**Kick-off: three-axis body positioner**

We build equipment for car body lines and sell it from our catalogue to line builders. Their customers run several body types on one line. They need a programmable positioner that finds a pick-up hole under the arriving body, holds the sheet and lifts it off the conveyor. Four to six units carry one body. Plan on 150 units a year.

What the line fixes:
- The hole is 20 mm, in 1 mm sheet, 1,110 mm above the flat steel bed that we bolt to with M12 screws.
- Supply is 400 V three-phase with 4 kW per unit, 24 V DC, and air at 0.5 MPa. Inverters, valve and safety relays are in the line's cabinet.
- The line limits speed to 1 m/s along the line and 0.6 m/s across it.

What the unit must do:
- Carry 125 kg.
- Travel at least 500 mm along the line and 250 mm across.
- Drop at least 40 mm clear under the sheet, and lift it at least 150 mm.
- Cover 500 mm, loaded, in 1.5 s.
- Place the hole within 0.1 mm and repeat within 0.05 mm.
- Keep load and sheet held when power or air fails.
- Survive running loaded into either end of any axis after a control fault.
- Let fitters lock each axis with the plant's 20 mm service pins.
- Weigh no more than 320 kg, and sweep no more than 1,800 x 1,300 mm in plan.
- Run two shifts among weld spatter at 10 to 40 °C, and take grease without being dismantled.
- Meet EN 60204-1 for protective bonding.

We have the usual shop of a special-machine builder: machining, gear cutting, sheet and plate work, welding, painting and assembly. Regular suppliers cover castings, forgings, extrusions, mouldings, printed parts, heat treatment, grinding and catalogue components.

The designer's answer:

**What the body does to the machine**

The payload weighs 125 × 9.81 = 1,226 N. I estimate 21 kg for the lifting group, 68 kg for the cross slide and 74 kg for the long slide. The lift therefore holds (125 + 21) × 9.81 = 1,432 N, and the long axis (X) moves 288 kg, plus about 25 kg for its rotor, couplings and shaft.

**1. Long axis below, cross axis on it, lift on top**

X carries Y, and Y carries Z. The lifting beam moves and its gearbox stays on a column. If the gearbox rode on a fixed mast instead, the mast would have to reach as high as the gearbox climbs, and the motor would sweep up beside the body. The moving beam dives through windows in the column's foot and the cross plate. When it meets its lower buffers, it still clears the base by 35 mm.

Travels are 600, 300 and 290 mm.

**2. Rack and guide in one bar**

Each rail has teeth on top and four 45° raceways in its waist. The gearbox holds the pinion and the roller units together, so mesh depth follows the raceways. A separate rack beside a guide rail would need a second straight seat on each side, aligned to the first.

The waist also holds the slide down. At peak drive force the payload pushes sideways with 125 × 874/313 = 349 N, 1.1 m above the Y rails. Over their 200 mm gauge that is about 2 kN up on one rail and down on the other.

**3. Both racks driven, by one motor**

Driving one X rack only would twist the slide by 874 N × 0.245 m = 214 Nm. Its supports are 200 mm apart, so they would take 1.07 kN sideways. Each horizontal axis therefore has two pinions on one shaft line. X needs a connecting shaft and two couplings; Y, with 120 mm between its gearboxes, needs one coupling. Keyless clamping sets the phase, so both racks share the load.

**4. No reducer on X and Y**

A 20-tooth, module 1 pinion has a 10 mm pitch radius. A 4.5 Nm servo (9.5 Nm peak) gives 4.5 × 0.92/0.010 = 414 N, and 874 N at peak. Loaded X accelerates at 414/313 = 1.32 m/s² and covers 500 mm in 1.2 s, friction left out. A pinion of twice the diameter would halve the force and take about 1.7 s on rated torque.

Eccentric bearing sleeves, 0.3 mm off centre, set the backlash.

**5. A geared lift**

The X drive gives 874 N at most and can't lift 1,432 N. Z has a 2.6 Nm servo, a 12.96:1 helical reducer and a 40 mm pinion: 2.6 × 12.96 × 0.89/0.020 = 1,500 N rated, 3,350 N peak. At module 1 and 23 mm face, that peak would be 146 N per mm of face and module; module 2.5 and 28 mm bring it to 48.

The lift can run back under load, so a 4 Nm brake holds it without power. The load asks 1,432 × 0.020/12.96 = 2.2 Nm.

**6. Beam and column sized for stiffness**

At Y's peak acceleration the payload pushes with 477 N. The 80 × 80 × 5 tube, with the rail's seat welded to it, then bends by about 0.14 mm above the gearbox; this goes when the slide stops. A 60 mm tube would bend more than twice as far.

The Z gearbox and the guide car under it are 125 mm apart between centres, while the raised pads stand 679 mm above the gearbox's centre. That keeps the column low, but any play in the guides grows several times at the pin. The roller units must run without play.

The column is a weldment of 10, 15 and 20 mm plate with a 30 mm head, and its seats are milled after welding. A shim behind the gearbox's front plate is ground to the gap left once gearbox and car sit on the rail.

**7. Thick plates with windows**

The cross plate is 25 mm thick. With the payload midway between the X rails it sags about 0.07 mm (490 mm span, I = 168 × 25³/12 with the window's width deducted). At 15 mm it would sag 0.3 mm. Two windows take 61 kg out of the base; solid, the unit would weigh about 346 kg.

**8. Pads carry, the pin locates**

A bought pneumatic pin clamp holds the 20 mm pin. Four pads round the pin take the weight. A hook pulls the sheet down, and its toggle passes dead centre, so it stays shut without air. The nose is set for 1 mm sheet; another thickness needs another setting.

**9. Ends of travel**

Seven polyurethane buffers stand 2.5 mm beyond the controlled range. X must absorb ½ × 313 × 1² + 874 × 0.037 = 189 J, and its 200 J buffer, 97% covered by the stop, takes 195 J. Y needs 55 J of 80 J. I estimate 176 J of 200 J for the falling lift, whose block covers 77% of its two 130 J buffers. The rising lift needs 93 J, but the block covers 96% of its 95 J buffer, which leaves 91 J: a miss. A 40 mm buffer would need 105 J of 125 J.

A 20 mm pin through each slide enters a block or post. The encoder zeros are set on the same pins.

**10. Spatter, grease and cables**

Fourcteen spatter-proof bellows cover the five racks, with wipers under the frames on gearboxes and guide cars. Flush nipples feed guides and teeth from outside. One is reached through a 14 mm hole in the column.

Cables and two air hoses start at one connector and pass one, two or three drag chains, as far as their axis needs. Each of the four moving or fixed bodies has an earth stud, so no guide has to carry a fault current.

**How the pieces are made**

At 150 units a year, cut and machined stock suits better than castings, which would need patterns and still need the same seats milled.
- Base and cross plate, S355: plasma-cut, stress-relieved, both rail grooves milled in one set-up.
- Rails, C45: milled, induction-hardened, ground. Screws enter from behind, which leaves the running faces whole.
- Pinions, 16MnCr5: turned, hobbed, case-hardened, ground. Necks give the hob its run-out.
- Gearbox housings, aluminium: milled from block, split at the pinion axis so that a finished shaft line drops in.
- Column and beam, S355: laser-cut or sawn, welded, stress-relieved, then milled.
- Sheets and chain brackets, S235: laser-cut, bent where needed.
- Bought: motors, reducer, clamp, roller units, guide cars, bearings, couplings, buffers, bellows, chains, connector.

**Order of assembly**

1. Screw the X rails, stops and tray to the base; leave the lock block loose.
2. Set roller units and guide housings on the rails. Lower in the shaft line, close the housings and set the backlash.
3. Add cars, wipers, frames, bellows and motor.
4. Fit the cross plate with its Y rails. Tighten the gearbox at the motor first, run the slide, then tighten the other three supports.
5. Repeat for Y, then mount the column in the same way.
6. Fit the Y buffers through the column, lower in the beam with its rail and car, and pin the lift.
7. Build the Z gearbox round the rail, then fit shim, front plate and drive.
8. Add clamp, chains and cables. Tighten the lock blocks with the service pin in.

For service, bellows lift off their hook-and-loop tape, and the pins hold the axes.

**Check against the brief**

| Target | Verdict |
|---|---|
| 125 kg | Met for holding: 2.2 Nm of 2.6 Nm rated. Lifting takes 1,432 N of 1,500 N rated. Friction may use up the 5% that is spare, and acceleration draws on the 3,350 N peak, so the motor's rms torque in the real cycle is to be worked out and its heating tested |
| 500 and 250 mm travel | Met: 600 and 300 mm |
| 40 mm clear, 150 mm lift | Met: 53 and 189 mm |
| 500 mm in 1.5 s | Met by calculation: 1.2 s without friction; 1.5 s takes 313 × 0.889 = 278 N, which leaves 136 N of rated force for friction |
| 1 m/s along, 0.6 m/s across | To be set as safe speed limits in the inverters; the motors could reach 3 m/s |
| 0.1 mm, repeat 0.05 mm | Not shown: the gearbox channel's flanks are held to ±0.02 mm, and 0.02 mm of play there becomes 0.02 × 804/125 = 0.13 mm at the raised pads. Roller units must be matched to each channel with preload, and the drawn backlash of 0.06 mm set well under 0.05 mm. To be tested, loaded and with the lift raised |
| Held without power or air | Met: brake (2.2 of 4 Nm) and toggle (3.5° past dead centre) |
| End crashes | Missed for the rising lift until it has the 40 mm buffer, with its arm 10 mm higher. X has 3% spare on estimated masses and needs a larger buffer unless weighing confirms them. The X buffers stand 326 mm off centre and twist the slide: 5.1 kN on average puts about 8 kN sideways on its supports, so guides, dowels and screws must be worked out for the peak. Then to be tested |
| Service pins | Met on all three axes: reamed 20 mm holes |
| 320 kg | Met by estimate: 285 kg; to be weighed |
| 1,800 × 1,300 mm | Met: about 1,605 × 1,125 mm with cables |
| 400 V, 24 V, 0.5 MPa | Met: 400 V motors, 24 V brakes and sensor, clamp for 0.4 to 0.6 MPa |
| 4 kW | Met at rated force: 0.41 + 0.25 + 1.09 = 1.75 kW at the slides, with X and Y at the line's speed limits and Z at its full 0.73 m/s. All three at peak torque and these speeds would take 0.95 + 0.57 + 2.73 = 4.25 kW at the motors, so the controller must stagger such peaks |
| 20 mm hole, 1 mm sheet, M12 | Met: 20 h7 pin, twelve M12 screws; the pads reach 1,009 to 1,299 mm, for a hole at 1,110 mm |
| Spatter, two shifts, 10 to 40 °C | Covered and greasable; life and motor heating to be tested |
| Bonding | Provided; resistance to be tested |
| 150 a year | Processes suit it; not costed |

Two more trade-offs. The pin stands 30 mm ahead of the front Y supports, so the payload lifts at the rear guides with 1,226 × 30/192 = 192 N. The X motor overhangs the base and is only 2 mm above the bed's level, so the bed must end at the base's rear edge, which the buyer has yet to confirm.

design.py (build123d, millimetres) builds the pieces and their assembly, and ends with product, the parts list, where each made piece names the folder of its shop programs. Its other words: bodies: what moves as one, the first standing still; joins: how the copies of a body hold; joints: a tree, each at 0 in the pose drawn; stops: copies that meet at the end of a range; loops: pins that close a linkage; couples: gears, screws, belts and cables; cables: drawn only; order: each copy with the way it comes from, and how far; show: about six seconds of the product at work; stands: false if it is held, hung or bolted down; mounted: what a wall, door or bench holds; slings: cloth or cord fast to two bodies; carries: the load of its use; yearly: how many are made in a year; spec: the ratings, loads, sizes and flows of such a product; drives: what moves each axis; tools: tool points with their payload; unit: two parts of one bought reducer or screw; tolerances: datums, sizes and fits that matter, by piece. Part 1 of 4:

FILE: design.py
"""Three-axis rack-and-pinion body positioner with a pneumatic pin clamp."""

from collections import defaultdict
from dataclasses import dataclass
from math import acos, asin, atan2, ceil, cos, degrees, hypot, pi, radians, sin, sqrt, tan

from build123d import *


UP, DOWN = (0, 0, 1), (0, 0, -1)
RIGHT, LEFT = (1, 0, 0), (-1, 0, 0)
BACK, FRONT = (0, 1, 0), (0, -1, 0)
ON_FLOOR = (Align.CENTER, Align.CENTER, Align.MIN)
HANGING = (Align.CENTER, Align.CENTER, Align.MAX)
BOTH = (-1, 1)

# ---------------------------------------------------------------- standards
PITCH = {4: 0.7, 5: 0.8, 6: 1, 8: 1.25, 10: 1.5}  # ISO 261 coarse
CLEAR = {4: 4.5, 5: 5.5, 6: 6.6, 8: 9, 10: 11}  # ISO 273 medium
COUNTERBORE = {5: 10, 6: 11, 8: 14.5, 10: 17.5}  # for ISO 4762 heads
CAP_HEAD = {5: (8.5, 4), 6: (10, 5), 8: (13, 6), 10: (16, 8)}  # ISO 4762: head, key
SUNK_HEAD = {4: (8.96, 2.5), 5: (11.2, 3)}  # ISO 10642: head, key
LEAD_IN = 0.5
PRESSURE_ANGLE = 20
DOWEL, DOWEL_PRESS = 6, 0.02  # ISO 2338 m6, in H7 holes or pressed into holes reamed so much under size
LOCK_NUT = (8, 4.7, 6.2)  # ISO 7040 M5: across flats, hexagon, height
LOCK_WASHER = {6: (6.4, 10, 0.7), 8: (8.4, 13, 0.8)}  # ribbed, for ISO 4762 heads: bore, outside, thickness
HEX_FLATS, HEX_HEAD, NUT_H = 13, 5.3, 6.8  # ISO 4017 and ISO 4032 M8


# ---------------------------------------------------------------- gearbox family
# A gearbox's own frame: x along the rail, y along the pinion, z up from the rail's seat.
@dataclass(frozen=True)
class Size:
    length: float
    bottom: float  # underside of the guide housing
    axis: float  # pinion axis, where the housing splits
    top: float
    module: float
    teeth: int
    shift: float
    backlash: float
    case: float  # depth of the pinion's hardened skin
    rail_w: float
    waist_w: float
    waist: tuple  # lower and upper edge of the rail's waist
    rail_screw: int
    rail_thread: float
    roof: float  # top of the roller units
    sleeve_d: float
    sleeve_fit: float  # over the bore: the eccentrics turn in it, the others are squeezed
    eccentric: float
    bearing: tuple  # bore, outside, width, inner ring's outside
    inset: float  # of the bearing from the housing's side
    shoulder_d: float
    neck_d: float
    journal_d: float
    journal_end: float
    key: tuple  # DIN 6885: width, height, length, depth in the shaft
    mount_x: float
    tie: tuple  # housing screws: x, y, length
    joint_dowel: tuple
    flange_screw: int
    flange_at: float
    flange_thread: float
    nipple: tuple
    frame: tuple  # bellows frame: width, top, corner
    bellows: tuple  # width, top, depth of a pleat

    @property
    def pitch(self):
        return pi * self.module

    @property
    def radius(self):
        return self.module * self.teeth / 2

    @property
    def pitch_line(self):
        return self.axis - self.radius - self.shift * self.module

    @property
    def rail_top(self):
        return self.pitch_line + self.module

    @property
    def tip_d(self):
        return 2 * (self.radius + (1 + self.shift) * self.module)

    @property
    def seat(self):
        """Where the bearing and its sleeve begin."""
        return BOX_W / 2 - self.inset - self.bearing[2]

    @property
    def flank(self):
        """Depth and height of a 45 degree raceway."""
        return (self.rail_w - self.waist_w) / 2


SMALL = Size(length=80, bottom=4, axis=37, top=77, module=1, teeth=20, shift=0, backlash=0.06, case=0.3,
             rail_w=23, waist_w=15, waist=(11, 16), rail_screw=6, rail_thread=13, roof=30,
             sleeve_d=40, sleeve_fit=-0.02, eccentric=0.3, bearing=(17, 35, 10, 22.8), inset=4, shoulder_d=20, neck_d=17.4,  # bearing 6003
             journal_d=16, journal_end=79, key=(5, 5, 20, 3), mount_x=26, tie=(28, 18, 50), joint_dowel=(31, 28),
             flange_screw=5, flange_at=18, flange_thread=10, nipple=(34, 27), frame=(74, 42, 10), bellows=(70, 41, 11))
MIDDLE = Size(length=110, bottom=7, axis=50, top=105, module=2.5, teeth=16, shift=0.4, case=0.5,
              backlash=0.2,  # room for hobbed teeth; the load keeps to one flank
              rail_w=28, waist_w=18, waist=(11, 18), rail_screw=8, rail_thread=17, roof=40,
              sleeve_d=60, sleeve_fit=0.02, eccentric=0, bearing=(25, 47, 12, 32), inset=3, shoulder_d=30, neck_d=30,  # bearing 6005
              journal_d=25, journal_end=95, key=(8, 7, 25, 4), mount_x=36, tie=(36, 19, 70), joint_dowel=(41, 30),
              flange_screw=6, flange_at=25.5, flange_thread=11, nipple=(48, 34), frame=(72, 44, 5), bellows=(64, 43, 9))
BOX_W = 80
MOUNT_Y, MOUNT_THREAD = 30, 18
CHANNEL_W = 47
TIE_SINK = 7
SLEEVE_PROUD, PILOT_STEP = 2, 1
COLLAR_W, COLLAR_H, COLLAR_PLAY = 3, 1.5, 0.2
SPANNER_AT = 13.5  # a pin spanner turns the eccentrics
SLEEVE_LOCK = (35, 6, 22, 16)  # set screws: y, height over the axis, thread, length
SHAFT_GAP = 0.3
SEAT_GRIP = 0.012  # bearing seats are m5
GUIDE_PLAY = 0.03
WAIST_RELIEF = 0.5  # the guides bear on the ground raceways, and clear the milled floor of the waist
CHANNEL_BAND = 0.02  # plus or minus, on each flank of the channel: they set the roller units' play
RAIL_SUNK, SEAT_PLAY = 1, 0.05  # each rail stands in a groove, and both grooves of a pair are milled in one set-up
DOWEL_SLOT = (8, 11)  # length, depth; across the rail for the gearbox away from the motor, which follows its own rail
RAIL_HOLE_PITCH = 35 * pi
END_HOLE_Z, END_HOLE_Y = 64, 29
END_NIPPLE_Z = 50
LOW_NIPPLE_Z = 13  # on the motor's side, where a grease gun passes under the bell housing
FOOT_HOLE_Z = 75
NIPPLE_HEAD, NIPPLE_SINK = {6: 8, 10: 13}, 2
WIPER_T, FRAME_T, END_PLATE_T = 2, 4, 4
FRAME_BOTTOM, FRAME_SCREW = 2, (28, 20)
END_SCREW_Z, END_TAB = 15, (22.5, -0.5)  # the tab covers the rail's foot, and its groove keeps the plate from turning
CLOTH = 1.2
Z_CAR_L, Z_CAR_HOLES = 110, 30

# ---------------------------------------------------------------- base and X
PLATE_T = 25
BASE_L, BASE_W, BASE_X = 1370, 600, -85
WINDOW_L, WINDOW_W, BASE_RIB, WINDOW_R = 380, 410, 60, 15
ANCHOR_D, ANCHOR_Y, ANCHOR_X, ANCHOR_MID_X = 13.5, -36, (591, 527), (219, 155)
ANCHOR_SINK = (20, 13)  # ISO 4762 M12 heads lie 1 mm under the face that slide and bellows pass over
X_GAUGE, X_TEETH, X_RAIL_HOLES = 490, 432, 12
X_SPAN = 200  # gearbox to car
X_SPACER_T = 33
X_RANGE = (-385, 215)
X_PLEATS = (50, 9, 37)
BLOCK_L, BLOCK_W, BLOCK_R, BLOCK_BEVEL = 72, 55, 8, (18, 11)
X_BLOCK_AT, X_BLOCK_H = (362, 160), 106
LOCK_D, LOCK_DEPTH, BLOCK_SCREW_X = 20, 30, 23
SHAFT_D, SHAFT_END_D = 50, 25

# ---------------------------------------------------------------- cross plate and Y
CROSS_SEAT_W, CROSS_SKIM = 84, 2  # the spacers' seats are milled into the underside
CROSS_Z = PLATE_T + SMALL.top + X_SPACER_T - CROSS_SKIM
CROSS_TOP = CROSS_Z + PLATE_T
CROSS_W, CROSS_L, CROSS_Y = 280, 825, -7
CROSS_WINDOW = (112, -210, 269)  # width, front, rear
CROSS_CLAMP_AT = (76, 300)  # holes for the mill's table, under the bellows
LUG_X, LUG_R, LUG_ROOT_R = 180, 28, 15
MOUNT_SINK = 9
Y_GAUGE, Y_TEETH, Y_RAIL_HOLES = 200, 259, 7
Y_DRIVE, Y_SPAN = -36, 192
Y_RANGE = (-175, 125)
Y_PLEATS = (19, 9, 17)
Y_BLOCK_AT, Y_BLOCK_H = (0, 305), 73

# ---------------------------------------------------------------- column
SKIM = 1  # the column's seats are milled after welding
FOOT_SEAT = CROSS_TOP + SMALL.top
FOOT_Z, FOOT_T = FOOT_SEAT - SKIM, 20
FOOT_TOP = FOOT_Z + FOOT_T
FOOT_W = Y_GAUGE + BOX_W
FOOT_FRONT, FOOT_REAR = Y_DRIVE - SMALL.length / 2, Y_DRIVE + Y_SPAN + SMALL.length / 2
FOOT_WINDOW = (88, -8, 132)
FOOT_LOCK_Y, FOOT_CLAMP_AT, FOOT_SEAT_FROM = 180, (32, 178), 58
COLUMN_H, COLUMN_INSIDE, SIDE_T = 310, 100, 10
COLUMN_TOP = FOOT_TOP + COLUMN_H
COLUMN_FRONT, COLUMN_REAR, SLOPE_FROM = -70, 175, -11
WEB_T, WEB_SEAT = 15, (84, 146, 31.5)  # seat of the guide car: width, length, corner
HEAD_T = 30
GUSSET_L, GUSSET_H, GUSSET_T, GUSSET_TOE = 76, 108, 10, 4
HEAD_TOP = COLUMN_TOP + SKIM
Z_AXIS_Y, Z_AXIS_Z = -11, HEAD_TOP + MIDDLE.length / 2
Z_SEAT_Y = Z_AXIS_Y + MIDDLE.axis
Z_FACE_Y = Z_SEAT_Y - MIDDLE.top
Z_CAR_Z = 495
GREASE_HOLE = 14  # in the left side, over a nipple of the Z car, whose ports are joined inside
FRONT_PLATE = (98, 522, 594, 12, 6)  # width, bottom, top, thickness, corner
FRONT_SCREW_Z = 546
SHIM_W, SHIM_H, SHIM_T = 82, 28, 2  # behind the front plate; ground to the gap that is measured with car and gearbox on the rail

# ---------------------------------------------------------------- lifting beam and clamp
Z_TEETH, Z_RAIL_HOLES = 102, 7
Z_RANGE = (-200, 90)
Z_PLEATS = (20, 33)
BEAM_A, BEAM_WALL, BEAM_R, BEAM_L, BEAM_TOP = 80, 5, 10, 805, 1100  # EN 10219 80 x 80 x 5
BEAM_BOTTOM = BEAM_TOP - BEAM_L
STRIP_W, STRIP_T = 40, 7
RUN_OUT = 30  # the rail and its seat end so far under the cap, which leaves the cutter room
Z_RAIL_TOP = BEAM_TOP - RUN_OUT
Z_RAIL_BOTTOM = Z_RAIL_TOP - Z_TEETH * MIDDLE.pitch
BEAM_FRONT = Z_SEAT_Y + STRIP_T
BEAM_REAR = BEAM_FRONT + BEAM_A
DRIVER_HOLE = 16
CAP_T, CAP_TAPER_TO = 12, 30
BEAM_END_T, BEAM_END_SCREWS = 6, (6, 18.5)  # on the rail's lower end
CLAMP_FACE_Y, CLAMP_TOP = -6, 1182
CLAMP_PLATE_W, CLAMP_PLATE_T = 50, 12
CLAMP_HOLES = (30, 32, 1147)  # across, along, height of the dowels
CLAMP_SINK = 6
RIB_T, RIB_REAR, RIB_DROP = 8, 122, 4
CLAMP_W, CLAMP_D, CLAMP_H, CLAMP_STEP = 54, 106, 170, (30, 11)
CYLINDER_W, CYLINDER_D, CYLINDER_H, CYLINDER_Y, CYLINDER_CAP = 48, 46, 96, -48, 20
PISTON_D, PISTON_T, PISTON_Z, ROD_D, STROKE = 40, 12, 950, 14, 25  # the toggle ends 3.5 degrees past dead centre
ROD_PIN_Z, HOOK_PIVOT, HOOK_HEEL = 1060, (-46, 1142), (-24, 1080)
SHANK_OUT, NOSE_OUT, NOSE_GAP, NOSE_H = 9.3, 16, 0.7, 13  # when shut: from the pin's axis, and over the pads; it squeezes 1 mm sheet by 0.3
SLOT_W, PIN_SLOT_W = 6, 6.4
PIN_SCREW_Z, PIN_SCREW_SINK = 1196, 6
PIN_Y, PIN_D, PIN_SEAT_Z, PIN_TIP_Z, PIN_SUNK = -66, 20, 1203, 1257, 20
PIN_TAPER, PIN_TIP_D, PIN_SLOT_TOP, PIN_EYE_Z, PIN_EYE_D = 26, 11, 1234, 1246, 6
PAD_H = 6
PAD_TOP = PIN_SEAT_Z + PAD_H

# ---------------------------------------------------------------- buffers and the lift's lock
# Each buffer meets its stop just past the controller's range. It can be squeezed by 62% of its length before anything else touches.
BUFFER_D, BUFFER_STUD, BUFFER_GAP = 40, 18, 2.5
LONG_BUFFER, DROP_BUFFER, LIFT_BUFFER, SHORT_BUFFER = 60, 40, 30, 25
BUFFER_JOULES = {LONG_BUFFER: 200, DROP_BUFFER: 130, LIFT_BUFFER: 95, SHORT_BUFFER: 80}
DROP_BUFFER_PITCH = 45
X_STOPS, Y_STOPS, Z_STOPS = ((low - BUFFER_GAP, high + BUFFER_GAP) for low, high in (X_RANGE, Y_RANGE, Z_RANGE))
X_BUFFER_Y, X_BUFFER_Z = 326, 22
YOKE_W, YOKE_T, YOKE_ARCH, YOKE_BOTTOM, YOKE_SCREWS = 130, 30, 76, 2, (-24, 50)
X_STOP, X_STOP_SCREW_X = (60, 45, 40), 18
BUFFER_BLOCK, BUFFER_OFF, WELD_LAND = (42, 55, 35), 22, 6  # the block: out from its plate, between the buffers, across
HANGER_T, HANGER_R, HANGER_X, HANGER_Y, HANGER_LEG, HANGER_WAIST, HANGER_SCREWS = 10, 20, -43, (12, 100), 72, (60, 100), (-90, (26, 86))
Y_BUFFER_Z = 111
POST_T, POST_W, POST_Y, POST_BOTTOM, POST_SCREWS = 15, 46, 152, 300, (139, (320, 355, 390))
Z_LOCK_W, Z_LOCK_H, Z_LOCK_L = 65, 35, 43

# ---------------------------------------------------------------- drives
BELL_L, BELL_D, BELL_BORE, BELL_WEB, BELL_FLANGE_T, BELL_HOLE = 82, 70, 62, 8, 10, (16, 63)
SERVO_A, SERVO_L, SERVO_PILOT, SERVO_BOLTS, SERVO_CORNER = 120, 294, 110, 130, 10  # IEC 60072 flange FF130
SERVO_SHAFT = (19, 40)
Z_BELL_L, Z_BELL_D, Z_BELL_BORE, Z_BELL_WEB, Z_BELL_FLANGE_T, Z_BELL_HOLE = 121, 102, 90, 21, 12, (22, 34)
Z_FLANGE_D, Z_PILOT, Z_BOLTS = 146, 110, 130  # pilot and bolt circle of IEC 60072 flange FF130
PILOT_DEPTH = 3.5
REDUCER_L, REDUCER_FLANGE_T, REDUCER_SHAFT = 188, 10, (25, 50)
REDUCER_STAGE, LAYSHAFT_DROP, INPUT_DROP = 3.6, 50, 3
Z_SERVO_A, Z_SERVO_L = 76, 238
MOTOR_COUPLING = (40, 25, 16)  # diameter, hub, spider
LINK_COUPLING, LINK_STEP = (54, 33, 18), (48, 22)
Z_COUPLING = (55, 30, 18)
MOTOR_COUPLING_AT, Z_COUPLING_AT = 12, 26  # from the gearbox
HUB_SCREW = 11  # the clamp screw, from a hub's outer end
LINK_GAP = 10

# ---------------------------------------------------------------- chains and their sheets
SHEET_T, Y_BRACKET_T, Z_BRACKET_T = 3, 4, 5  # each is bent round its own thickness
CHAIN_H, CHAIN_R, CHAIN_SIDE, CHAIN_BAR = 28, 54, 6, (15, 3)
BEND_LINKS = 5
CHAIN_PITCH = 2 * CHAIN_R * sin(pi / 2 / BEND_LINKS)
CHAIN_STOP, CHAIN_PIN, CHAIN_PLAY = (0, 40), 8, 0.2
CHAIN_END_L, CHAIN_FLOOR, CHAIN_SCREW_IN, CHAIN_SCREW_BACK, COMB_L = 60, 4, 16, 36, 10
WIDE_CHAIN, NARROW_CHAIN = 112, 80
X_CHAIN_Y, X_CHAIN_LINKS, X_CHAIN_TIPS = -362, 17, (-271, -196)
Y_CHAIN_X, Y_CHAIN_LINKS, Y_CHAIN_TIPS = -206, 16, (245, 245)
Z_CHAIN_X, Z_CHAIN_Y, Z_CHAIN_LINKS, Z_CHAIN_TIPS = 112, 14, 14, (648, 689)
X_TRAY_L, X_TRAY_W, X_TRAY_DROP, X_TRAY_SCREW_Z = 485, 119, 24, 9
X_BRACKET_X, SHEET_LAP, SHEET_SCREW_X = -250, 26, -126
Y_TRAY_Y, Y_TRAY_NOTCH, Y_TRAY_SCREWS = (255, 470), (-145, 346), (358, 393)
Y_BRACKET_Y, Y_BRACKET_FLANGE, Y_BRACKET_SCREWS = (255, 300), (-140, -60, 24), ((-118, -82), 249.5)
Y_BRACKET_KNEE = -110
LOW_BRACKET_Y, LOW_BRACKET_Z, LOW_BRACKET_SCREWS = -42, (506, 591, 634), ((-33, -6), 530)
HIGH_BRACKET_Y, HIGH_BRACKET_Z, HIGH_BRACKET_SCREWS = 54, (644, 748, 800), ((66, 106), 775)
HIGH_BRACKET_BEVELS = (43, 19)
SERVICES = {"x encoder": 7, "x power": 9, "earth": 4, "sensor": 5, "air to open": 6, "air to shut": 6, "z encoder": 7, "z power": 9, "y power": 9, "y encoder": 7}
LANE_PITCH = {"x": 9.8, "y": 10, "z": 12}  # of the cables in each chain
PLUG_L, PLUG_W, PLUG_H, PLUG_GAP, PLUG_Z = 56, 120, 43, 20, 4  # connector housing of size 24 B, beyond the X chain's comb
PLUG_FOOT, PLUG_SCREWS, PLUG_ENTRY, PLUG_EARTH = (32, 6, 18), (-25, -8), 8, (-311, 40)
PLUG_MODULES = (6, 14.7, 34)  # three for motors and brakes, two for encoders and sensor, one for air
SHELF_X, SHELF_L, SHELF_PITCH, SHELF_TIES = -214, 360, 150, (-145, -207)
EDGE_STRIP_X, EDGE_STRIP_L, EDGE_STRIP_LEG, EDGE_STRIP_WALL = -175, 66, 8, 1.5  # on both ends of the shelf, where the cables cross them
FLAT_CLIP, EDGE_CLIP, EARTH_CLIP, CLIP_L, CLIP_WALL = (30, 10), (8, 31), (4, 4), 20, 2  # room for the cables: across, up
LUG_T, LUG_L, EARTH_THREAD = 1, 18, 8
BASE_EARTH, CROSS_EARTH = (-370, -293, PLATE_T), (-CROSS_W / 2, -100, 145)  # earth studs, on bare spots
FOOT_EARTH, BEAM_EARTH = (20, FOOT_REAR, 246), (20, BEAM_REAR, 782)


# ================================================================ holes
@dataclass(frozen=True)
class Holes:
    """Like holes in one face: their mouths, the way they go in, and their sizes. A tapped hole's depth is that of its thread."""
    at: list
    into: tuple
    d: float
    depth: float
    kind: str = "plain"  # plain, tap or ream
    through: bool = False
    sink: tuple = None  # counterbore: diameter, depth
    cone: float = None  # 90 degree countersink: diameter
    fine: float = None  # pitch, if not coarse
    drilled: float = None  # depth of the core hole, if more than usual
    tight: float = 0  # reamed so much under size

    @property
    def bore(self):
        return round(self.d - self.tight, 3)

    @property
    def pitch(self):
        return self.fine or PITCH[self.d]

    @property
    def core(self):
        """The drill that goes first."""
        return {"tap": lambda: round(self.d - self.pitch + 0.01, 1), "ream": lambda: self.d - (0.2 if self.d <= 12 else 0.25), "plain": lambda: self.d}[self.kind]()

    @property
    def core_depth(self):
        if self.through or self.kind == "plain":
            return self.depth
        return self.drilled or self.depth + (3 * self.pitch if self.kind == "tap" else 1.5)

    @property
    def mouth(self):
        """Diameter of the countersink or lead-in."""
        return self.cone or (self.d + 2 * LEAD_IN if self.kind == "ream" else None)

    def threads(self):
        start = Vector(self.into) * (self.sink[1] if self.sink else 0)
        return [{"male": False, "d": self.d, "pitch": self.pitch, "from": tuple(Vector(p) + start), "to": tuple(Vector(p) + Vector(self.into) * self.depth)}
                for p in self.at if self.kind == "tap"]


def drill(*patterns):
    """Cuts the holes into the part that is being built."""
    for h in patterns:
        with Locations(*[Plane(origin=p, z_dir=-Vector(h.into)).location for p in h.at]):
            Cylinder(h.bore / 2, h.depth, align=HANGING, mode=Mode.SUBTRACT)
            if h.core_depth > h.depth:
                Cylinder(h.core / 2, h.core_depth, align=HANGING, mode=Mode.SUBTRACT)
            if h.sink:
                Cylinder(h.sink[0] / 2, h.sink[1], align=HANGING, mode=Mode.SUBTRACT)
            if h.mouth:
                Cone(h.bore / 2, h.mouth / 2, (h.mouth - h.bore) / 2, align=HANGING, mode=Mode.SUBTRACT)


def dowel_slot(mouth, turn):
    """Cuts a dowel's slot up into the part that is being built."""
    with BuildSketch(Plane(origin=mouth)) as slot:
        SlotOverall(DOWEL_SLOT[0], DOWEL, rotation=turn)
    extrude(slot.sketch, amount=DOWEL_SLOT[1], mode=Mode.SUBTRACT)


def four(a, b, centre=(0, 0)):
    return [(centre[0] + i * a, centre[1] + j * b) for i in BOTH for j in BOTH]


def row(count, pitch, centre=0):
    return [centre + (k - (count - 1) / 2) * pitch for k in range(count)]


def mirrored(half):
    """A closed outline from its right half, given from the bottom up."""
    return [*half, *[(-u, *rest) for u, *rest in reversed(half)]]


def outline(points, plane=Plane.XY):
    """A flat outline; a third number rounds that corner."""
    with BuildSketch() as sketch:
        Polygon(*[p[:2] for p in points], align=None)
        for p in points:
            if len(p) == 3:
                fillet(sketch.vertices().sort_by_distance((p[0], p[1], 0))[0], p[2])
    return plane * sketch.sketch


def prism(points, plane, depth, both=False, mode=Mode.ADD):
    """Extrudes an outline along its plane's normal."""
    extrude(outline(points, plane), amount=depth, dir=plane.z_dir, both=both, mode=mode)


def turned(profile, mode=Mode.ADD, about=(0, 0)):
    """Revolves (radius, z) points about an upright axis."""
    revolve(outline(profile, Plane(origin=(*about, 0), x_dir=RIGHT, z_dir=FRONT)), Axis((*about, 0), UP), mode=mode)


def block(x, y, z, mode=Mode.ADD):
    """A box between the given limits."""
    with Locations((min(x), min(y), min(z))):
        Box(abs(x[1] - x[0]), abs(y[1] - y[0]), abs(z[1] - z[0]), align=(Align.MIN,) * 3, mode=mode)


def rod(start, way, d, length, mode=Mode.ADD):
    with Locations(Plane(origin=start, z_dir=way).location):
        Cylinder(d / 2, length, align=ON_FLOOR, mode=mode)


def span(width, centre=0):
    return centre - width / 2, centre + width / 2


def corners(x, y, radius=None):
    return [(u, v, radius) if radius else (u, v) for u, v in ((x[0], y[0]), (x[1], y[0]), (x[1], y[1]), (x[0], y[1]))]


# ================================================================ rack rails
def rail_half(s, play=0.0, relief=0.0):
    """Right half of the waisted section, from the foot up to the tooth tips; with play and relief, that of what runs on it."""
    w, n, (low, high), slant = s.rail_w / 2 + play, s.waist_w / 2 + play, s.waist, play * tan(pi / 8)
    return [(w, -RAIL_SUNK), (w, low - s.flank + slant), (n + relief, low + slant - relief), (n + relief, high - slant + relief),
            (w, high + s.flank - slant), (w, s.rail_top + play)]


def rail_holes(s, teeth, count):
    length = teeth * s.pitch
    holes = [Holes([(x, 0, -RAIL_SUNK) for x in row(count, RAIL_HOLE_PITCH)], UP, s.rail_screw, s.rail_thread, "tap")]
    if s is SMALL:
        holes += [Holes([(i * length / 2, 0, END_SCREW_Z)], (-i, 0, 0), 6, 15, "tap") for i in BOTH]
    else:
        holes += [Holes([(-length / 2, 0, z) for z in BEAM_END_SCREWS], RIGHT, 5, 12, "tap")]
    return holes


def rack_rail(s, teeth, count):
    """Rail and rack in one. It ends in half teeth, so that rails can be butted."""
    slope = tan(radians(PRESSURE_ANGLE))
    gap = s.pitch / 4 + s.backlash / 4
    root = s.pitch_line - 1.25 * s.module
    flanks = [(x + dx, z) for x in row(teeth, s.pitch)
              for dx, z in ((-gap - s.module * slope, s.rail_top), (-gap + 1.25 * s.module * slope, root), (gap - 1.25 * s.module * slope, root), (gap + s.module * slope, s.rail_top))]
    end = teeth * s.pitch / 2
    with BuildPart() as rail:
        prism(mirrored(rail_half(s)), Plane.YZ, end, both=True)
        drill(*rail_holes(s, teeth, count))
        prism([*flanks, (end, s.rail_top + 1), (-end, s.rail_top + 1)], Plane.XZ.offset(-s.rail_w), 2 * s.rail_w, mode=Mode.SUBTRACT)
    return rail.part


def make_x_rack_rail():
    return rack_rail(SMALL, X_TEETH, X_RAIL_HOLES)


def make_y_rack_rail():
    return rack_rail(SMALL, Y_TEETH, Y_RAIL_HOLES)


def make_z_rack_rail():
    return rack_rail(MIDDLE, Z_TEETH, Z_RAIL_HOLES)


# ================================================================ gearboxes
def tie_places(s):
    return four(*s.tie[:2])


def joint_dowels(s):
    """Both on the motor's side, so that the pinion housing goes on one way only. It takes the first in a hole and the second in a slot."""
    return [(i * s.joint_dowel[0], s.joint_dowel[1]) for i in BOTH]


def flange_holes(s, level):
    return [Holes([(i * s.flange_at, j * BOX_W / 2, s.axis + level * s.flange_at) for i in BOTH], (0, -j, 0), s.flange_screw, s.flange_thread, "tap") for j in BOTH]


def frame_holes(length):
    return [Holes([(i * length / 2, j * FRAME_SCREW[0], FRAME_SCREW[1]) for j in BOTH], (-i, 0, 0), 4, 8, "tap") for i in BOTH]


def guide_nipples(s):
    return [Holes([(i * s.nipple[0], j * BOX_W / 2, z) for i in BOTH], (0, -j, 0), 6, (BOX_W - CHANNEL_W) / 2, "tap", True, (NIPPLE_HEAD[6] + 0.5, NIPPLE_SINK))
            for j, z in zip(BOTH, (s.nipple[1], LOW_NIPPLE_Z))]


def pinion_nipple(s):
    if s is SMALL:
        return Holes([(-s.length / 2, 0, END_NIPPLE_Z)], RIGHT, 6, 10, "tap", sink=(NIPPLE_HEAD[6] + 0.5, NIPPLE_SINK), drilled=28)
    return Holes([(0, 0, s.top)], DOWN, 10, 12, "tap", sink=(NIPPLE_HEAD[10] + 1, NIPPLE_SINK), fine=1, drilled=27)


def sleeve_locks(s):
    """For the set screws that keep the eccentrics as they are set; a key reaches them above the bellows."""
    y, high, thread, _ = SLEEVE_LOCK
    return [Holes([(s.length / 2, j * y, s.axis + high) for j in BOTH], LEFT, 5, thread, "tap")] if s.eccentric else []


def guide_housing_holes(s):
    return [Holes([(*p, s.axis) for p in tie_places(s)], DOWN, CLEAR[6], s.axis - s.roof, through=True),
            Holes([(*p, s.axis) for p in joint_dowels(s)], DOWN, DOWEL, 8, "ream"),
            *flange_holes(s, -1), *guide_nipples(s), *frame_holes(s.length)]


def pinion_housing_holes(s):
    if s is SMALL:
        ends = [Holes([(i * s.length / 2, y, END_HOLE_Z) for y in row(3, END_HOLE_Y)], (-i, 0, 0), 5, 5, "tap") for i in BOTH]
    else:
        ends = [Holes([(i * s.length / 2, j * MOUNT_Y, FOOT_HOLE_Z) for j in BOTH], (-i, 0, 0), 8, MOUNT_THREAD, "tap") for i in BOTH]
    return [Holes([(*p, s.top) for p in tie_places(s)], DOWN, CLEAR[6], s.top - s.axis, through=True, sink=(COUNTERBORE[6], TIE_SINK)),
            Holes([(*p, s.top) for p in four(s.mount_x, MOUNT_Y)], DOWN, 8, MOUNT_THREAD, "tap"),
            Holes([(i * s.mount_x, 0, s.top) for i in BOTH], DOWN, DOWEL, 10, "ream"),
            Holes([(*joint_dowels(s)[0], s.axis)], UP, DOWEL, 9, "ream"),
            pinion_nipple(s), *sleeve_locks(s), *flange_holes(s, 1), *ends]


def collar_groove(s):
    """Diameter, and the two walls' distance from the middle."""
    return s.sleeve_d + 2 * COLLAR_H + 1, s.seat - COLLAR_PLAY, s.seat + COLLAR_W + COLLAR_PLAY


def sleeve_bore(s):
    """The bore that both halves share, with a groove for each sleeve's collar."""
    groove_d, near, far = collar_groove(s)
    rod((s.eccentric, -BOX_W / 2, s.axis), BACK, s.sleeve_d, BOX_W, Mode.SUBTRACT)
    for j in BOTH:
        rod((s.eccentric, j * near, s.axis), (0, j, 0), groove_d, far - near, Mode.SUBTRACT)


def guide_housing(s):
    with BuildPart() as housing:
        block(span(s.length), span(BOX_W), (s.bottom, s.axis))
        block(span(s.length), span(CHANNEL_W), (s.bottom, s.roof), Mode.SUBTRACT)
        sleeve_bore(s)
        drill(*guide_housing_holes(s))
    return housing.part


def pinion_housing(s):
    with BuildPart() as housing:
        block(span(s.length), span(BOX_W), (s.axis, s.top))
        sleeve_bore(s)
        drill(*pinion_housing_holes(s))
        dowel_slot((*joint_dowels(s)[1], s.axis), 0)
    return housing.part


def make_small_guide_housing():
    return guide_housing(SMALL)


def make_middle_guide_housing():
    return guide_housing(MIDDLE)


def make_small_pinion_housing():
    return pinion_housing(SMALL)


def make_middle_pinion_housing():
    return pinion_housing(MIDDLE)


def sleeve_sizes(s):
    """Along the sleeve from its inner end: length, end of the outer seat; then the radii of collar, pilot, lip and relief."""
    bore, outside, _, ring = s.bearing
    return BOX_W / 2 + SLEEVE_PROUD - s.seat, BOX_W / 2 - s.seat, s.sleeve_d / 2 + COLLAR_H, s.sleeve_d / 2 - PILOT_STEP, bore / 2 + SHAFT_GAP, outside / 2 - 2.5


def spanner_holes(s):
    return [Holes([(0, j * SPANNER_AT, sleeve_sizes(s)[0]) for j in BOTH], DOWN, 3, 3)] if s.eccentric else []


def sleeve(s):
    """Bearing cup. Bore and pilot share the pinion's axis; the outside is off centre where it sets the backlash."""
    length, seat_end, collar, pilot, lip, relief = sleeve_sizes(s)
    bore, width = s.bearing[1] / 2, s.bearing[2]
    with BuildPart() as cup:
        Cylinder(collar, COLLAR_W, align=ON_FLOOR)
        rod((s.eccentric, 0, COLLAR_W), UP, s.sleeve_d + s.sleeve_fit, seat_end - COLLAR_W)
        turned([(0, seat_end), (pilot, seat_end), (pilot, length - LEAD_IN), (pilot - LEAD_IN, length), (0, length)])
        turned([(0, 0), (bore + LEAD_IN, 0), (bore, LEAD_IN), (bore, width), (relief, width), (relief, width + 0.5), (lip, width + 0.5), (lip, length), (0, length)], Mode.SUBTRACT)
        drill(*spanner_holes(s))
    return cup.part


def make_eccentric_sleeve():
    return sleeve(SMALL)


def make_bearing_sleeve():
    return sleeve(MIDDLE)


def pinion_profile(s, journals):
    """(radius, z) of the turned blank; journals says at which ends (-1, 1) it is driven."""
    face, seat_r, journal_r, flush = s.rail_w / 2 + 0.5, (s.bearing[0] + SEAT_GRIP) / 2, s.journal_d / 2, BOX_W / 2 + SLEEVE_PROUD
    sides = []
    for i in BOTH:
        half = [(s.tip_d / 2, face), (s.neck_d / 2, face)]
        if s.shoulder_d > s.neck_d:
            half += [(s.neck_d / 2, s.seat - 3.3), (s.shoulder_d / 2, s.seat - 2)]
        half += [(s.shoulder_d / 2, s.seat), (seat_r, s.seat)]
        if i not in journals:
            half += [(seat_r, flush - 1), (seat_r - 1, flush)]
        else:
            half += [(seat_r, flush - 0.5), (journal_r, flush)]
            half += [(journal_r, s.journal_end - 1), (journal_r - 1, s.journal_end)]
        sides.append([(r, i * z) for r, z in half])
    return sides[0][::-1] + sides[1]


def key_middle(s):
    return s.journal_end - 2 - s.key[2] / 2


def tooth_gap(s):
    """One gap between involute teeth, half a pitch from +x."""
    alpha = radians(PRESSURE_ANGLE)
    base, root, tip = s.radius * cos(alpha), s.radius - (1.25 - s.shift) * s.module, s.tip_d / 2 + 0.3 * s.module
    tooth = (s.pitch / 2 + 2 * s.shift * s.module * tan(alpha) - s.backlash / 2) / (2 * s.radius) + tan(alpha) - alpha
    involute = lambda r: tan(acos(base / r)) - acos(base / r)
    polar = lambda r, a: (r * cos(a), r * sin(a))
    flank = [(r, tooth - involute(r)) for r in (base + (tip - base) * (k / 6) ** 1.5 for k in range(7))]
    step, fillet_angle = 2 * pi / s.teeth, 0.2 * s.module / root
    with BuildSketch() as gap:
        with BuildLine():
            for side in (lambda a: a, lambda a: step - a):
                Spline(*[polar(r, side(a)) for r, a in flank])
                TangentArc(polar(base, side(tooth)), polar(root, side(tooth + fillet_angle)), tangent=polar(-1, side(tooth)))
            ThreePointArc(polar(root, tooth + fillet_angle), polar(root, step / 2), polar(root, step - tooth - fillet_angle))
            Line(polar(tip, flank[-1][1]), polar(tip, step - flank[-1][1]))
        make_face()
    return gap.sketch


def pinion_shaft(s, journals):
    profile = pinion_profile(s, journals)
    width, _, length, depth = s.key
    gap = tooth_gap(s)
    with BuildPart() as shaft:
        turned([(0, profile[0][1]), *profile, (0, profile[-1][1])])
        extrude([gap.face().rotate(Axis.Z, 360 * k / s.teeth) for k in range(s.teeth)], amount=s.rail_w / 2 + 0.5, both=True, mode=Mode.SUBTRACT)
        with BuildSketch(Plane.YZ.offset(s.journal_d / 2 - depth)):
            with Locations(*[(0, i * key_middle(s)) for i in journals]):
                SlotOverall(length, width, rotation=90)  # DIN 6885 form A
        extrude(amount=depth, mode=Mode.SUBTRACT)
    return shaft.part


def make_through_pinion():
    return pinion_shaft(SMALL, BOTH)


def make_end_pinion():
    return pinion_shaft(SMALL, (1,))


def make_z_pinion():
    return pinion_shaft(MIDDLE, (1,))


def spacer_holes(t):
    return [Holes([(*p, t) for p in four(SMALL.mount_x, MOUNT_Y)], DOWN, CLEAR[8], t, through=True),
            Holes([(i * SMALL.mount_x, 0, t) for i in BOTH], DOWN, DOWEL, t, "ream", True)]


def spacer(t):
    with BuildPart() as plate:
        Box(SMALL.length, BOX_W, t, align=ON_FLOOR)
        drill(*spacer_holes(t))
    return plate.part


def make_x_spacer():
    return spacer(X_SPACER_T)


def make_car_spacer():
    return spacer(SMALL.top - SMALL.axis)


# Frames, wipers and end plates lie flat: x across the rail, y up from its seat.
def frame_half(s):
    width, top, corner = s.frame
    return [(width / 2 - 2, FRAME_BOTTOM), (width / 2, FRAME_BOTTOM + 2), (width / 2, top - corner), (width / 2 - corner, top)]


def frame_outline(s):
    notch = [(s.rail_w / 2 + 1, s.rail_top + 1, 1), (s.rail_w / 2 + 1, FRAME_BOTTOM)]
    return mirrored(notch + frame_half(s))


def frame_screws(t):
    return [(i * FRAME_SCREW[0], FRAME_SCREW[1], t) for i in BOTH]


END_PLATE_OUTLINE = mirrored([(END_TAB[0] / 2, END_TAB[1]), (END_TAB[0] / 2, FRAME_BOTTOM), *frame_half(SMALL)])
BELLOWS_FRAME_HOLES = [Holes(frame_screws(FRAME_T), DOWN, CLEAR[4], FRAME_T, through=True, cone=9)]
END_PLATE_HOLES = [Holes(frame_screws(END_PLATE_T), DOWN, 4, END_PLATE_T, "tap", True), Holes([(0, END_SCREW_Z, END_PLATE_T)], DOWN, CLEAR[6], END_PLATE_T, through=True)]


def bellows_frame(s):
    with BuildPart() as frame:
        prism(frame_outline(s), Plane.XY, FRAME_T)
        drill(*BELLOWS_FRAME_HOLES)
    return frame.part


def make_small_bellows_frame():
    return bellows_frame(SMALL)


def make_middle_bellows_frame():
    return bellows_frame(MIDDLE)


def make_end_plate():
    with BuildPart() as plate:
        prism(END_PLATE_OUTLINE, Plane.XY, END_PLATE_T)
        drill(*END_PLATE_HOLES)
    return plate.part


# ================================================================ bell housings and shaft
def diagonal(circle):
    return four(circle / 2 * cos(pi / 4), circle / 2 * sin(pi / 4))


def bell_bore(s, length, bore, web, pilot):
    """(radius, z) of a bell housing's inside, from the gearbox to the motor."""
    recess, passage = s.sleeve_d / 2 - PILOT_STEP + 0.02, s.journal_d / 2 + 6
    return [(recess + LEAD_IN, 0), (recess, LEAD_IN), (recess, SLEEVE_PROUD + 0.5), (passage, SLEEVE_PROUD + 0.5), (passage, web), (bore / 2, web),
            (bore / 2, length - PILOT_DEPTH), (pilot / 2 + 0.02, length - PILOT_DEPTH), (pilot / 2 + 0.02, length - LEAD_IN), (pilot / 2 + 0.02 + LEAD_IN, length)]


BELL_HOLES = [Holes([(*p, 0) for p in four(SMALL.flange_at, SMALL.flange_at)], UP, CLEAR[5], BELL_WEB, through=True),
              Holes([(*p, BELL_L) for p in diagonal(SERVO_BOLTS)], DOWN, CLEAR[8], BELL_FLANGE_T, through=True),
              Holes([(-BELL_D / 2, 0, BELL_HOLE[1])], RIGHT, BELL_HOLE[0], 8, through=True),  # a key reaches each of the coupling's clamp screws
              Holes([(BELL_D / 2, 0, MOTOR_COUPLING_AT + HUB_SCREW)], LEFT, BELL_HOLE[0], 8, through=True)]
Z_BELL_HOLES = [Holes([(*p, 0) for p in four(MIDDLE.flange_at, MIDDLE.flange_at)], UP, CLEAR[6], Z_BELL_WEB, through=True),
                Holes([(*p, Z_BELL_L) for p in diagonal(Z_BOLTS)], DOWN, 8, Z_BELL_FLANGE_T, "tap", True),
                Holes([(0, -Z_BELL_D / 2, Z_BELL_HOLE[1])], BACK, Z_BELL_HOLE[0], 10, through=True),
                Holes([(0, Z_BELL_D / 2, Z_COUPLING_AT + 2 * Z_COUPLING[1] + Z_COUPLING[2] - HUB_SCREW)], FRONT, Z_BELL_HOLE[0], 10, through=True)]


def make_bell_housing():
    with BuildPart() as bell:
        Cylinder(BELL_D / 2, BELL_L, align=ON_FLOOR)
        prism(corners(span(SERVO_A), span(SERVO_A), SERVO_CORNER), Plane.XY.offset(BELL_L - BELL_FLANGE_T), BELL_FLANGE_T)
        turned([(0, 0), *bell_bore(SMALL, BELL_L, BELL_BORE, BELL_WEB, SERVO_PILOT), (0, BELL_L)], Mode.SUBTRACT)
        drill(*BELL_HOLES)
    return bell.part


def make_z_bell_housing():
    with BuildPart() as bell:
        Cylinder(Z_BELL_D / 2, Z_BELL_L, align=ON_FLOOR)
        rod((0, 0, Z_BELL_L), DOWN, Z_FLANGE_D, Z_BELL_FLANGE_T)
        turned([(0, 0), *bell_bore(MIDDLE, Z_BELL_L, Z_BELL_BORE, Z_BELL_WEB, Z_PILOT), (0, Z_BELL_L)], Mode.SUBTRACT)
        drill(*Z_BELL_HOLES)
    return bell.part


X_LINK_END = X_GAUGE / 2 - BOX_W / 2 - LINK_GAP
SHAFT_BODY = X_LINK_END - 2 * LINK_COUPLING[1] - LINK_COUPLING[2]
SHAFT_HALF = [(SHAFT_D / 2, SHAFT_BODY - 1), (SHAFT_D / 2 - 1, SHAFT_BODY), (SHAFT_END_D / 2, SHAFT_BODY),
              (SHAFT_END_D / 2, SHAFT_BODY + LINK_COUPLING[1] - 2), (SHAFT_END_D / 2 - 1, SHAFT_BODY + LINK_COUPLING[1] - 1)]


def make_connecting_shaft():
    """Plain ends: the clamp hubs take up the phase between the two racks."""
    half = [*SHAFT_HALF, (0, SHAFT_HALF[-1][1])]
    with BuildPart() as shaft:
        turned([(r, -z) for r, z in reversed(half)] + half)
    return shaft.part


# ================================================================ base, cross plate, lock blocks
BASE_OUTLINE = corners(span(BASE_L, BASE_X), span(BASE_W))
BASE_WINDOWS = [corners(span(WINDOW_L, BASE_X + i * (WINDOW_L + BASE_RIB) / 2), span(WINDOW_W), WINDOW_R) for i in BOTH]
X_TRAY_X = (BASE_X - BASE_L / 2, BASE_X - BASE_L / 2 + X_TRAY_L)
X_TRAY_SCREWS = row(4, 130, sum(X_TRAY_X) / 2)
X_RAIL_SCREWS = [(x, j * X_GAUGE / 2) for j in BOTH for x in row(X_RAIL_HOLES, RAIL_HOLE_PITCH, BASE_X)]
X_BLOCK_SCREWS = [(X_BLOCK_AT[0] + i * BLOCK_SCREW_X, X_BLOCK_AT[1]) for i in BOTH]
RAIL_SCREW_SINK, BLOCK_SCREW_SINK = 9, 11
SEAT_W = SMALL.rail_w + SEAT_PLAY
X_STOP_X = [-X_SPAN / 2 + stop + i * (YOKE_W / 2 + LONG_BUFFER + X_STOP[0] / 2) for i, stop in zip(BOTH, X_STOPS)]
X_STOP_SCREWS = [x + i * X_STOP_SCREW_X for x in X_STOP_X for i in BOTH]
PLUG_X = X_CHAIN_TIPS[0] + PLUG_GAP
BASE_HOLES = [Holes([(BASE_X + i * x, j * X_GAUGE / 2 + ANCHOR_Y, PLATE_T) for j in BOTH for i in BOTH for x in ANCHOR_X]
                    + [(BASE_X + i * x, -X_GAUGE / 2 + ANCHOR_Y, PLATE_T) for i in BOTH for x in ANCHOR_MID_X], DOWN, ANCHOR_D, PLATE_T, through=True, sink=ANCHOR_SINK),
              Holes([(*p, 0) for p in X_RAIL_SCREWS], UP, CLEAR[6], PLATE_T, through=True, sink=(COUNTERBORE[6], RAIL_SCREW_SINK)),
              Holes([(*p, 0) for p in X_BLOCK_SCREWS], UP, CLEAR[10], PLATE_T, through=True, sink=(COUNTERBORE[10], BLOCK_SCREW_SINK)),
              Holes([(x, -BASE_W / 2, X_TRAY_SCREW_Z) for x in X_TRAY_SCREWS], BACK, 6, 10, "tap"),
              Holes([(PLUG_X + x, -BASE_W / 2, PLATE_T / 2) for x in PLUG_SCREWS], BACK, 5, 12, "tap"),
              Holes([(x, BASE_W / 2, PLATE_T / 2) for x in X_STOP_SCREWS], FRONT, 10, 20, "tap"),
              Holes([BASE_EARTH], DOWN, 5, EARTH_THREAD + 1, "tap")]


def make_base_plate():
    with BuildPart() as base:
        prism(BASE_OUTLINE, Plane.XY, PLATE_T)
        for window in BASE_WINDOWS:
            prism(window, Plane.XY, PLATE_T, mode=Mode.SUBTRACT)
        for y in span(X_GAUGE):
            block(span(BASE_L, BASE_X), span(SEAT_W, y), (PLATE_T - RAIL_SUNK, PLATE_T), Mode.SUBTRACT)
        drill(*BASE_HOLES)
    return base.part


CROSS_FRONT, CROSS_REAR = span(CROSS_L, CROSS_Y)
LUG_Y = X_BLOCK_AT[1]
CROSS_OUTLINE = [(-CROSS_W / 2, CROSS_FRONT), (CROSS_W / 2, CROSS_FRONT), (CROSS_W / 2, LUG_Y - LUG_R, LUG_ROOT_R), (LUG_X + LUG_R, LUG_Y - LUG_R, LUG_R - 1),
                 (LUG_X + LUG_R, LUG_Y + LUG_R, LUG_R - 1), (CROSS_W / 2, LUG_Y + LUG_R, LUG_ROOT_R), (CROSS_W / 2, CROSS_REAR), (-CROSS_W / 2, CROSS_REAR)]
CROSS_OPENING = corners(span(CROSS_WINDOW[0]), CROSS_WINDOW[1:], 12)
X_GEARBOXES, X_CARS = ([(i * X_SPAN / 2, j * X_GAUGE / 2) for j in BOTH] for i in BOTH)
X_GEARBOX_SCREWS, X_CAR_SCREWS = ([p for c in group for p in four(SMALL.mount_x, MOUNT_Y, c)] for group in (X_GEARBOXES, X_CARS))
X_SLOT, *X_DOWELS = [(x + i * SMALL.mount_x, y) for x, y in X_GEARBOXES for i in BOTH][1:]
X_YOKE_SCREWS = [(x - X_SPAN / 2, X_BUFFER_Y) for x in YOKE_SCREWS]
Y_RAIL_SCREWS = [(i * Y_GAUGE / 2, y) for i in BOTH for y in row(Y_RAIL_HOLES, RAIL_HOLE_PITCH, CROSS_Y)]
Y_BLOCK_SCREWS = [(Y_BLOCK_AT[0], Y_BLOCK_AT[1] + j * BLOCK_SCREW_X) for j in BOTH]
X_BRACKET_SCREWS = [(SHEET_SCREW_X, X_CHAIN_Y + j * 40) for j in BOTH]
Y_TRAY_FIXINGS = [(SHEET_SCREW_X, y) for y in Y_TRAY_SCREWS]
SHELF_SCREWS = [(SHEET_SCREW_X, y) for y in row(3, SHELF_PITCH)]
SHEET_SCREWS = X_BRACKET_SCREWS + SHELF_SCREWS + Y_TRAY_FIXINGS
CROSS_HOLES = [Holes([(*p, PLATE_T) for p in X_GEARBOX_SCREWS + X_CAR_SCREWS], DOWN, CLEAR[8], PLATE_T, through=True, sink=(COUNTERBORE[8], MOUNT_SINK)),
               Holes([(LUG_X, LUG_Y, PLATE_T)], DOWN, LOCK_D, PLATE_T, "ream", True),
               Holes([(*p, PLATE_T) for p in X_YOKE_SCREWS], DOWN, CLEAR[10], PLATE_T, through=True, sink=(COUNTERBORE[10], BLOCK_SCREW_SINK)),
               Holes([(*p, CROSS_SKIM) for p in X_DOWELS], UP, DOWEL, 8, "ream"),
               Holes([(*p, 0) for p in Y_RAIL_SCREWS], UP, CLEAR[6], PLATE_T, through=True, sink=(COUNTERBORE[6], RAIL_SCREW_SINK)),
               Holes([(*p, 0) for p in Y_BLOCK_SCREWS], UP, CLEAR[10], PLATE_T, through=True, sink=(COUNTERBORE[10], BLOCK_SCREW_SINK)),
               Holes([(*p, 0) for p in SHEET_SCREWS], UP, 6, 10, "tap"),
               Holes([(*CROSS_EARTH[:2], CROSS_EARTH[2] - CROSS_Z)], RIGHT, 5, EARTH_THREAD, "tap")]
CROSS_CLAMP_HOLES = Holes([(*p, PLATE_T) for p in four(*CROSS_CLAMP_AT)], DOWN, CLEAR[8], PLATE_T, through=True)


def make_cross_plate():
    with BuildPart() as plate:
        prism(CROSS_OUTLINE, Plane.XY, PLATE_T)
        prism(CROSS_OPENING, Plane.XY, PLATE_T, mode=Mode.SUBTRACT)
        for y in span(X_GAUGE):
            block(span(CROSS_W), span(CROSS_SEAT_W, y), (0, CROSS_SKIM), Mode.SUBTRACT)
        for x in span(Y_GAUGE):
            block(span(SEAT_W, x), (CROSS_FRONT, CROSS_REAR), (PLATE_T - RAIL_SUNK, PLATE_T), Mode.SUBTRACT)
        drill(*CROSS_HOLES, CROSS_CLAMP_HOLES)
        dowel_slot((*X_SLOT, CROSS_SKIM), 90)
    return plate.part


BLOCK_OUTLINE = corners(span(BLOCK_L), span(BLOCK_W), BLOCK_R)


def lock_block_holes(height):
    return [Holes([(0, 0, height)], DOWN, LOCK_D, LOCK_DEPTH, "ream"), Holes([(i * BLOCK_SCREW_X, 0, 0) for i in BOTH], UP, 10, 20, "tap")]

def lock_block(height):
    """Takes the service pin that locks a slide. Its screws are tightened last, with the pin through the slide, while the unit stands on trestles."""
    run, drop = BLOCK_BEVEL
    with BuildPart() as post:
        prism(BLOCK_OUTLINE, Plane.XY, height)
        for i in BOTH:
            prism([(i * (BLOCK_L / 2 - run), height), (i * BLOCK_L / 2, height), (i * BLOCK_L / 2, height - drop)], Plane.XZ, BLOCK_W, both=True, mode=Mode.SUBTRACT)
        drill(*lock_block_holes(height))
    return post.part


def make_x_lock_block():
    return lock_block(X_BLOCK_H)


def make_y_lock_block():
    return lock_block(Y_BLOCK_H)


# ================================================================ column
def plate(points, t, holes=(), windows=()):
    """A flat piece that stands on z = 0."""
    with BuildPart() as flat:
        prism(points, Plane.XY, t)
        for window in windows:
            prism(window, Plane.XY, t, mode=Mode.SUBTRACT)
        drill(*holes)
    return flat.part


FOOT_OUTLINE = corners(span(FOOT_W), (FOOT_FRONT, FOOT_REAR))
FOOT_OPENING = corners(span(FOOT_WINDOW[0]), FOOT_WINDOW[1:], 6)
Y_GEARBOXES, Y_CARS = ([(i * Y_GAUGE / 2, y) for i in BOTH] for y in (Y_DRIVE, Y_DRIVE + Y_SPAN))
Y_GEARBOX_SCREWS, Y_CAR_SCREWS = ([p for c in group for p in four(MOUNT_Y, SMALL.mount_x, c)] for group in (Y_GEARBOXES, Y_CARS))
*Y_DOWELS, Y_SLOT = [(x, y + j * SMALL.mount_x) for x, y in Y_GEARBOXES for j in BOTH][:-1]
Y_HANGER_SCREWS = [(HANGER_SCREWS[0], y) for y in HANGER_SCREWS[1]]
Z_BUFFER_X = -COLUMN_INSIDE / 2 + POST_T + BUFFER_OFF
DROP_BUFFERS = [(x, POST_Y) for x in span(DROP_BUFFER_PITCH)]
FOOT_HOLES = [Holes([(*p, SKIM) for p in Y_DOWELS], UP, DOWEL, DOWEL_SLOT[1], "ream"),
              Holes([(*p, SKIM) for p in Y_GEARBOX_SCREWS + Y_CAR_SCREWS], UP, CLEAR[8], FOOT_T - SKIM, through=True),
              Holes([(*p, SKIM) for p in Y_HANGER_SCREWS], UP, CLEAR[10], FOOT_T - SKIM, through=True),
              Holes([(*p, 0) for p in DROP_BUFFERS], UP, 8, FOOT_T, "tap", True),
              Holes([(0, FOOT_LOCK_Y, 0)], UP, LOCK_D, FOOT_T, "ream", True),
              Holes([(x, FOOT_REAR, Y_BRACKET_SCREWS[1] - FOOT_Z) for x in Y_BRACKET_SCREWS[0]], FRONT, 5, 10, "tap"),
              Holes([(*FOOT_EARTH[:2], FOOT_EARTH[2] - FOOT_Z)], FRONT, 5, EARTH_THREAD, "tap")]
FOOT_CLAMP_HOLES = Holes([(i * FOOT_CLAMP_AT[0], FOOT_CLAMP_AT[1], 0) for i in BOTH], UP, CLEAR[8], FOOT_T, through=True)  # for the pillars of the milling fixture


def make_column_foot():
    with BuildPart() as foot:
        prism(FOOT_OUTLINE, Plane.XY, FOOT_T)
        prism(FOOT_OPENING, Plane.XY, FOOT_T, mode=Mode.SUBTRACT)
        for i in BOTH:
            block((i * FOOT_SEAT_FROM, i * FOOT_W / 2), (FOOT_FRONT, FOOT_REAR), (0, SKIM), Mode.SUBTRACT)
        drill(*FOOT_HOLES, FOOT_CLAMP_HOLES)
        dowel_slot((*Y_SLOT, SKIM), 0)
    return foot.part


# The column's upright plates are drawn as seen from the right or the front, with y = 0 on the foot.
SIDE_OUTLINE = [(COLUMN_FRONT, 0), (COLUMN_REAR, 0), (COLUMN_REAR, COLUMN_H - (COLUMN_REAR - SLOPE_FROM)), (SLOPE_FROM, COLUMN_H), (COLUMN_FRONT, COLUMN_H)]
SIDE_HOLES = [Holes([(y, LOW_BRACKET_SCREWS[1] - FOOT_TOP, SIDE_T) for y in LOW_BRACKET_SCREWS[0]], DOWN, 6, SIDE_T, "tap", True)]
LEFT_SIDE_HOLES = [Holes([(POST_SCREWS[0], z - FOOT_TOP, SIDE_T) for z in POST_SCREWS[1]], DOWN, CLEAR[8], SIDE_T, through=True)]
GREASE_ACCESS = Holes([(Z_SEAT_Y - MIDDLE.nipple[1], Z_CAR_Z - MIDDLE.nipple[0] - FOOT_TOP, SIDE_T)], DOWN, GREASE_HOLE, SIDE_T, through=True)
WEB_OUTLINE = corners(span(COLUMN_INSIDE), (0, COLUMN_H))
Z_CAR_SCREWS = four(MOUNT_Y, Z_CAR_HOLES, (0, Z_CAR_Z))
WEB_SINK = 9  # head and locking washer
WEB_FRONT = Z_AXIS_Y + SKIM - WEB_T
WEB_HOLES = [Holes([(x, z - FOOT_TOP, WEB_T) for x, z in Z_CAR_SCREWS], DOWN, CLEAR[8], WEB_T, through=True, sink=(COUNTERBORE[8], WEB_SINK))]
GUSSET_OUTLINE = [(0, 0), (GUSSET_L, 0), (GUSSET_L, GUSSET_TOE), (GUSSET_TOE, GUSSET_H), (0, GUSSET_H)]
HEAD_SEAT_Y, HEAD_SEAT_W = Z_FACE_Y + SHIM_T, SHIM_W + 2
HEAD_Y = (HEAD_SEAT_Y - SKIM, WEB_FRONT)
HEAD_HOLES = [Holes([(i * MOUNT_Y, Z_SEAT_Y - FOOT_HOLE_Z, HEAD_T) for i in BOTH], DOWN, CLEAR[8], HEAD_T, through=True),
              Holes([(i * MOUNT_Y, HEAD_SEAT_Y, FRONT_SCREW_Z - HEAD_TOP + HEAD_T) for i in BOTH], BACK, 8, 17, "tap")]


def make_column_side():
    return plate(SIDE_OUTLINE, SIDE_T, SIDE_HOLES)


def make_left_column_side():
    return plate(SIDE_OUTLINE, SIDE_T, [*LEFT_SIDE_HOLES, GREASE_ACCESS])


def make_column_web():
    width, length, corner = WEB_SEAT
    with BuildPart() as web:
        prism(WEB_OUTLINE, Plane.XY, WEB_T)
        prism(mirrored([(width / 2, COLUMN_H - length, corner), (width / 2, COLUMN_H)]), Plane.XY, SKIM, mode=Mode.SUBTRACT)
        drill(*WEB_HOLES)
    return web.part


def make_column_gusset():
    return plate(GUSSET_OUTLINE, GUSSET_T)


def make_column_head():
    with BuildPart() as head:
        block(span(COLUMN_INSIDE), HEAD_Y, (0, HEAD_T))
        block(span(HEAD_SEAT_W), (HEAD_Y[0], HEAD_SEAT_Y), (0, HEAD_T), Mode.SUBTRACT)
        drill(*HEAD_HOLES)
    return head.part


FRONT_W, FRONT_BOTTOM, FRONT_TOP, FRONT_T, FRONT_CORNER = FRONT_PLATE
FRONT_HIGH = Z_AXIS_Z - MIDDLE.mount_x - FRONT_BOTTOM
FRONT_OUTLINE = mirrored([(FRONT_W / 2, 0), (FRONT_W / 2, FRONT_TOP - FRONT_BOTTOM - FRONT_CORNER), (FRONT_W / 2 - FRONT_CORNER, FRONT_TOP - FRONT_BOTTOM)])
FRONT_HOLES = [Holes([(i * MOUNT_Y, FRONT_HIGH, FRONT_T) for i in BOTH], DOWN, CLEAR[8], FRONT_T, through=True),
               Holes([(i * MOUNT_Y, FRONT_SCREW_Z - FRONT_BOTTOM, FRONT_T) for i in BOTH], DOWN, CLEAR[8], FRONT_T, through=True, sink=(COUNTERBORE[8], WEB_SINK)),
               Holes([(0, FRONT_HIGH, FRONT_T)], DOWN, DOWEL, FRONT_T, "ream", True, tight=DOWEL_PRESS)]


def make_front_plate():
    return plate(FRONT_OUTLINE, FRONT_T, FRONT_HOLES)


SHIM_Z = HEAD_TOP - HEAD_T / 2
SHIM_OUTLINE = corners(span(SHIM_W), span(SHIM_H), 2)
SHIM_HOLES = [Holes([(i * MOUNT_Y, FRONT_SCREW_Z - SHIM_Z, SHIM_T) for i in BOTH], DOWN, CLEAR[8], SHIM_T, through=True)]


def make_front_shim():
    return plate(SHIM_OUTLINE, SHIM_T, SHIM_HOLES)


# ================================================================ lifting beam
Z_RAIL_MIDDLE, TUBE_MIDDLE, STRIP_MIDDLE = (Z_RAIL_BOTTOM + Z_RAIL_TOP) / 2, (BEAM_BOTTOM + BEAM_TOP) / 2, (BEAM_BOTTOM + Z_RAIL_TOP) / 2
STRIP_L = Z_RAIL_TOP - BEAM_BOTTOM
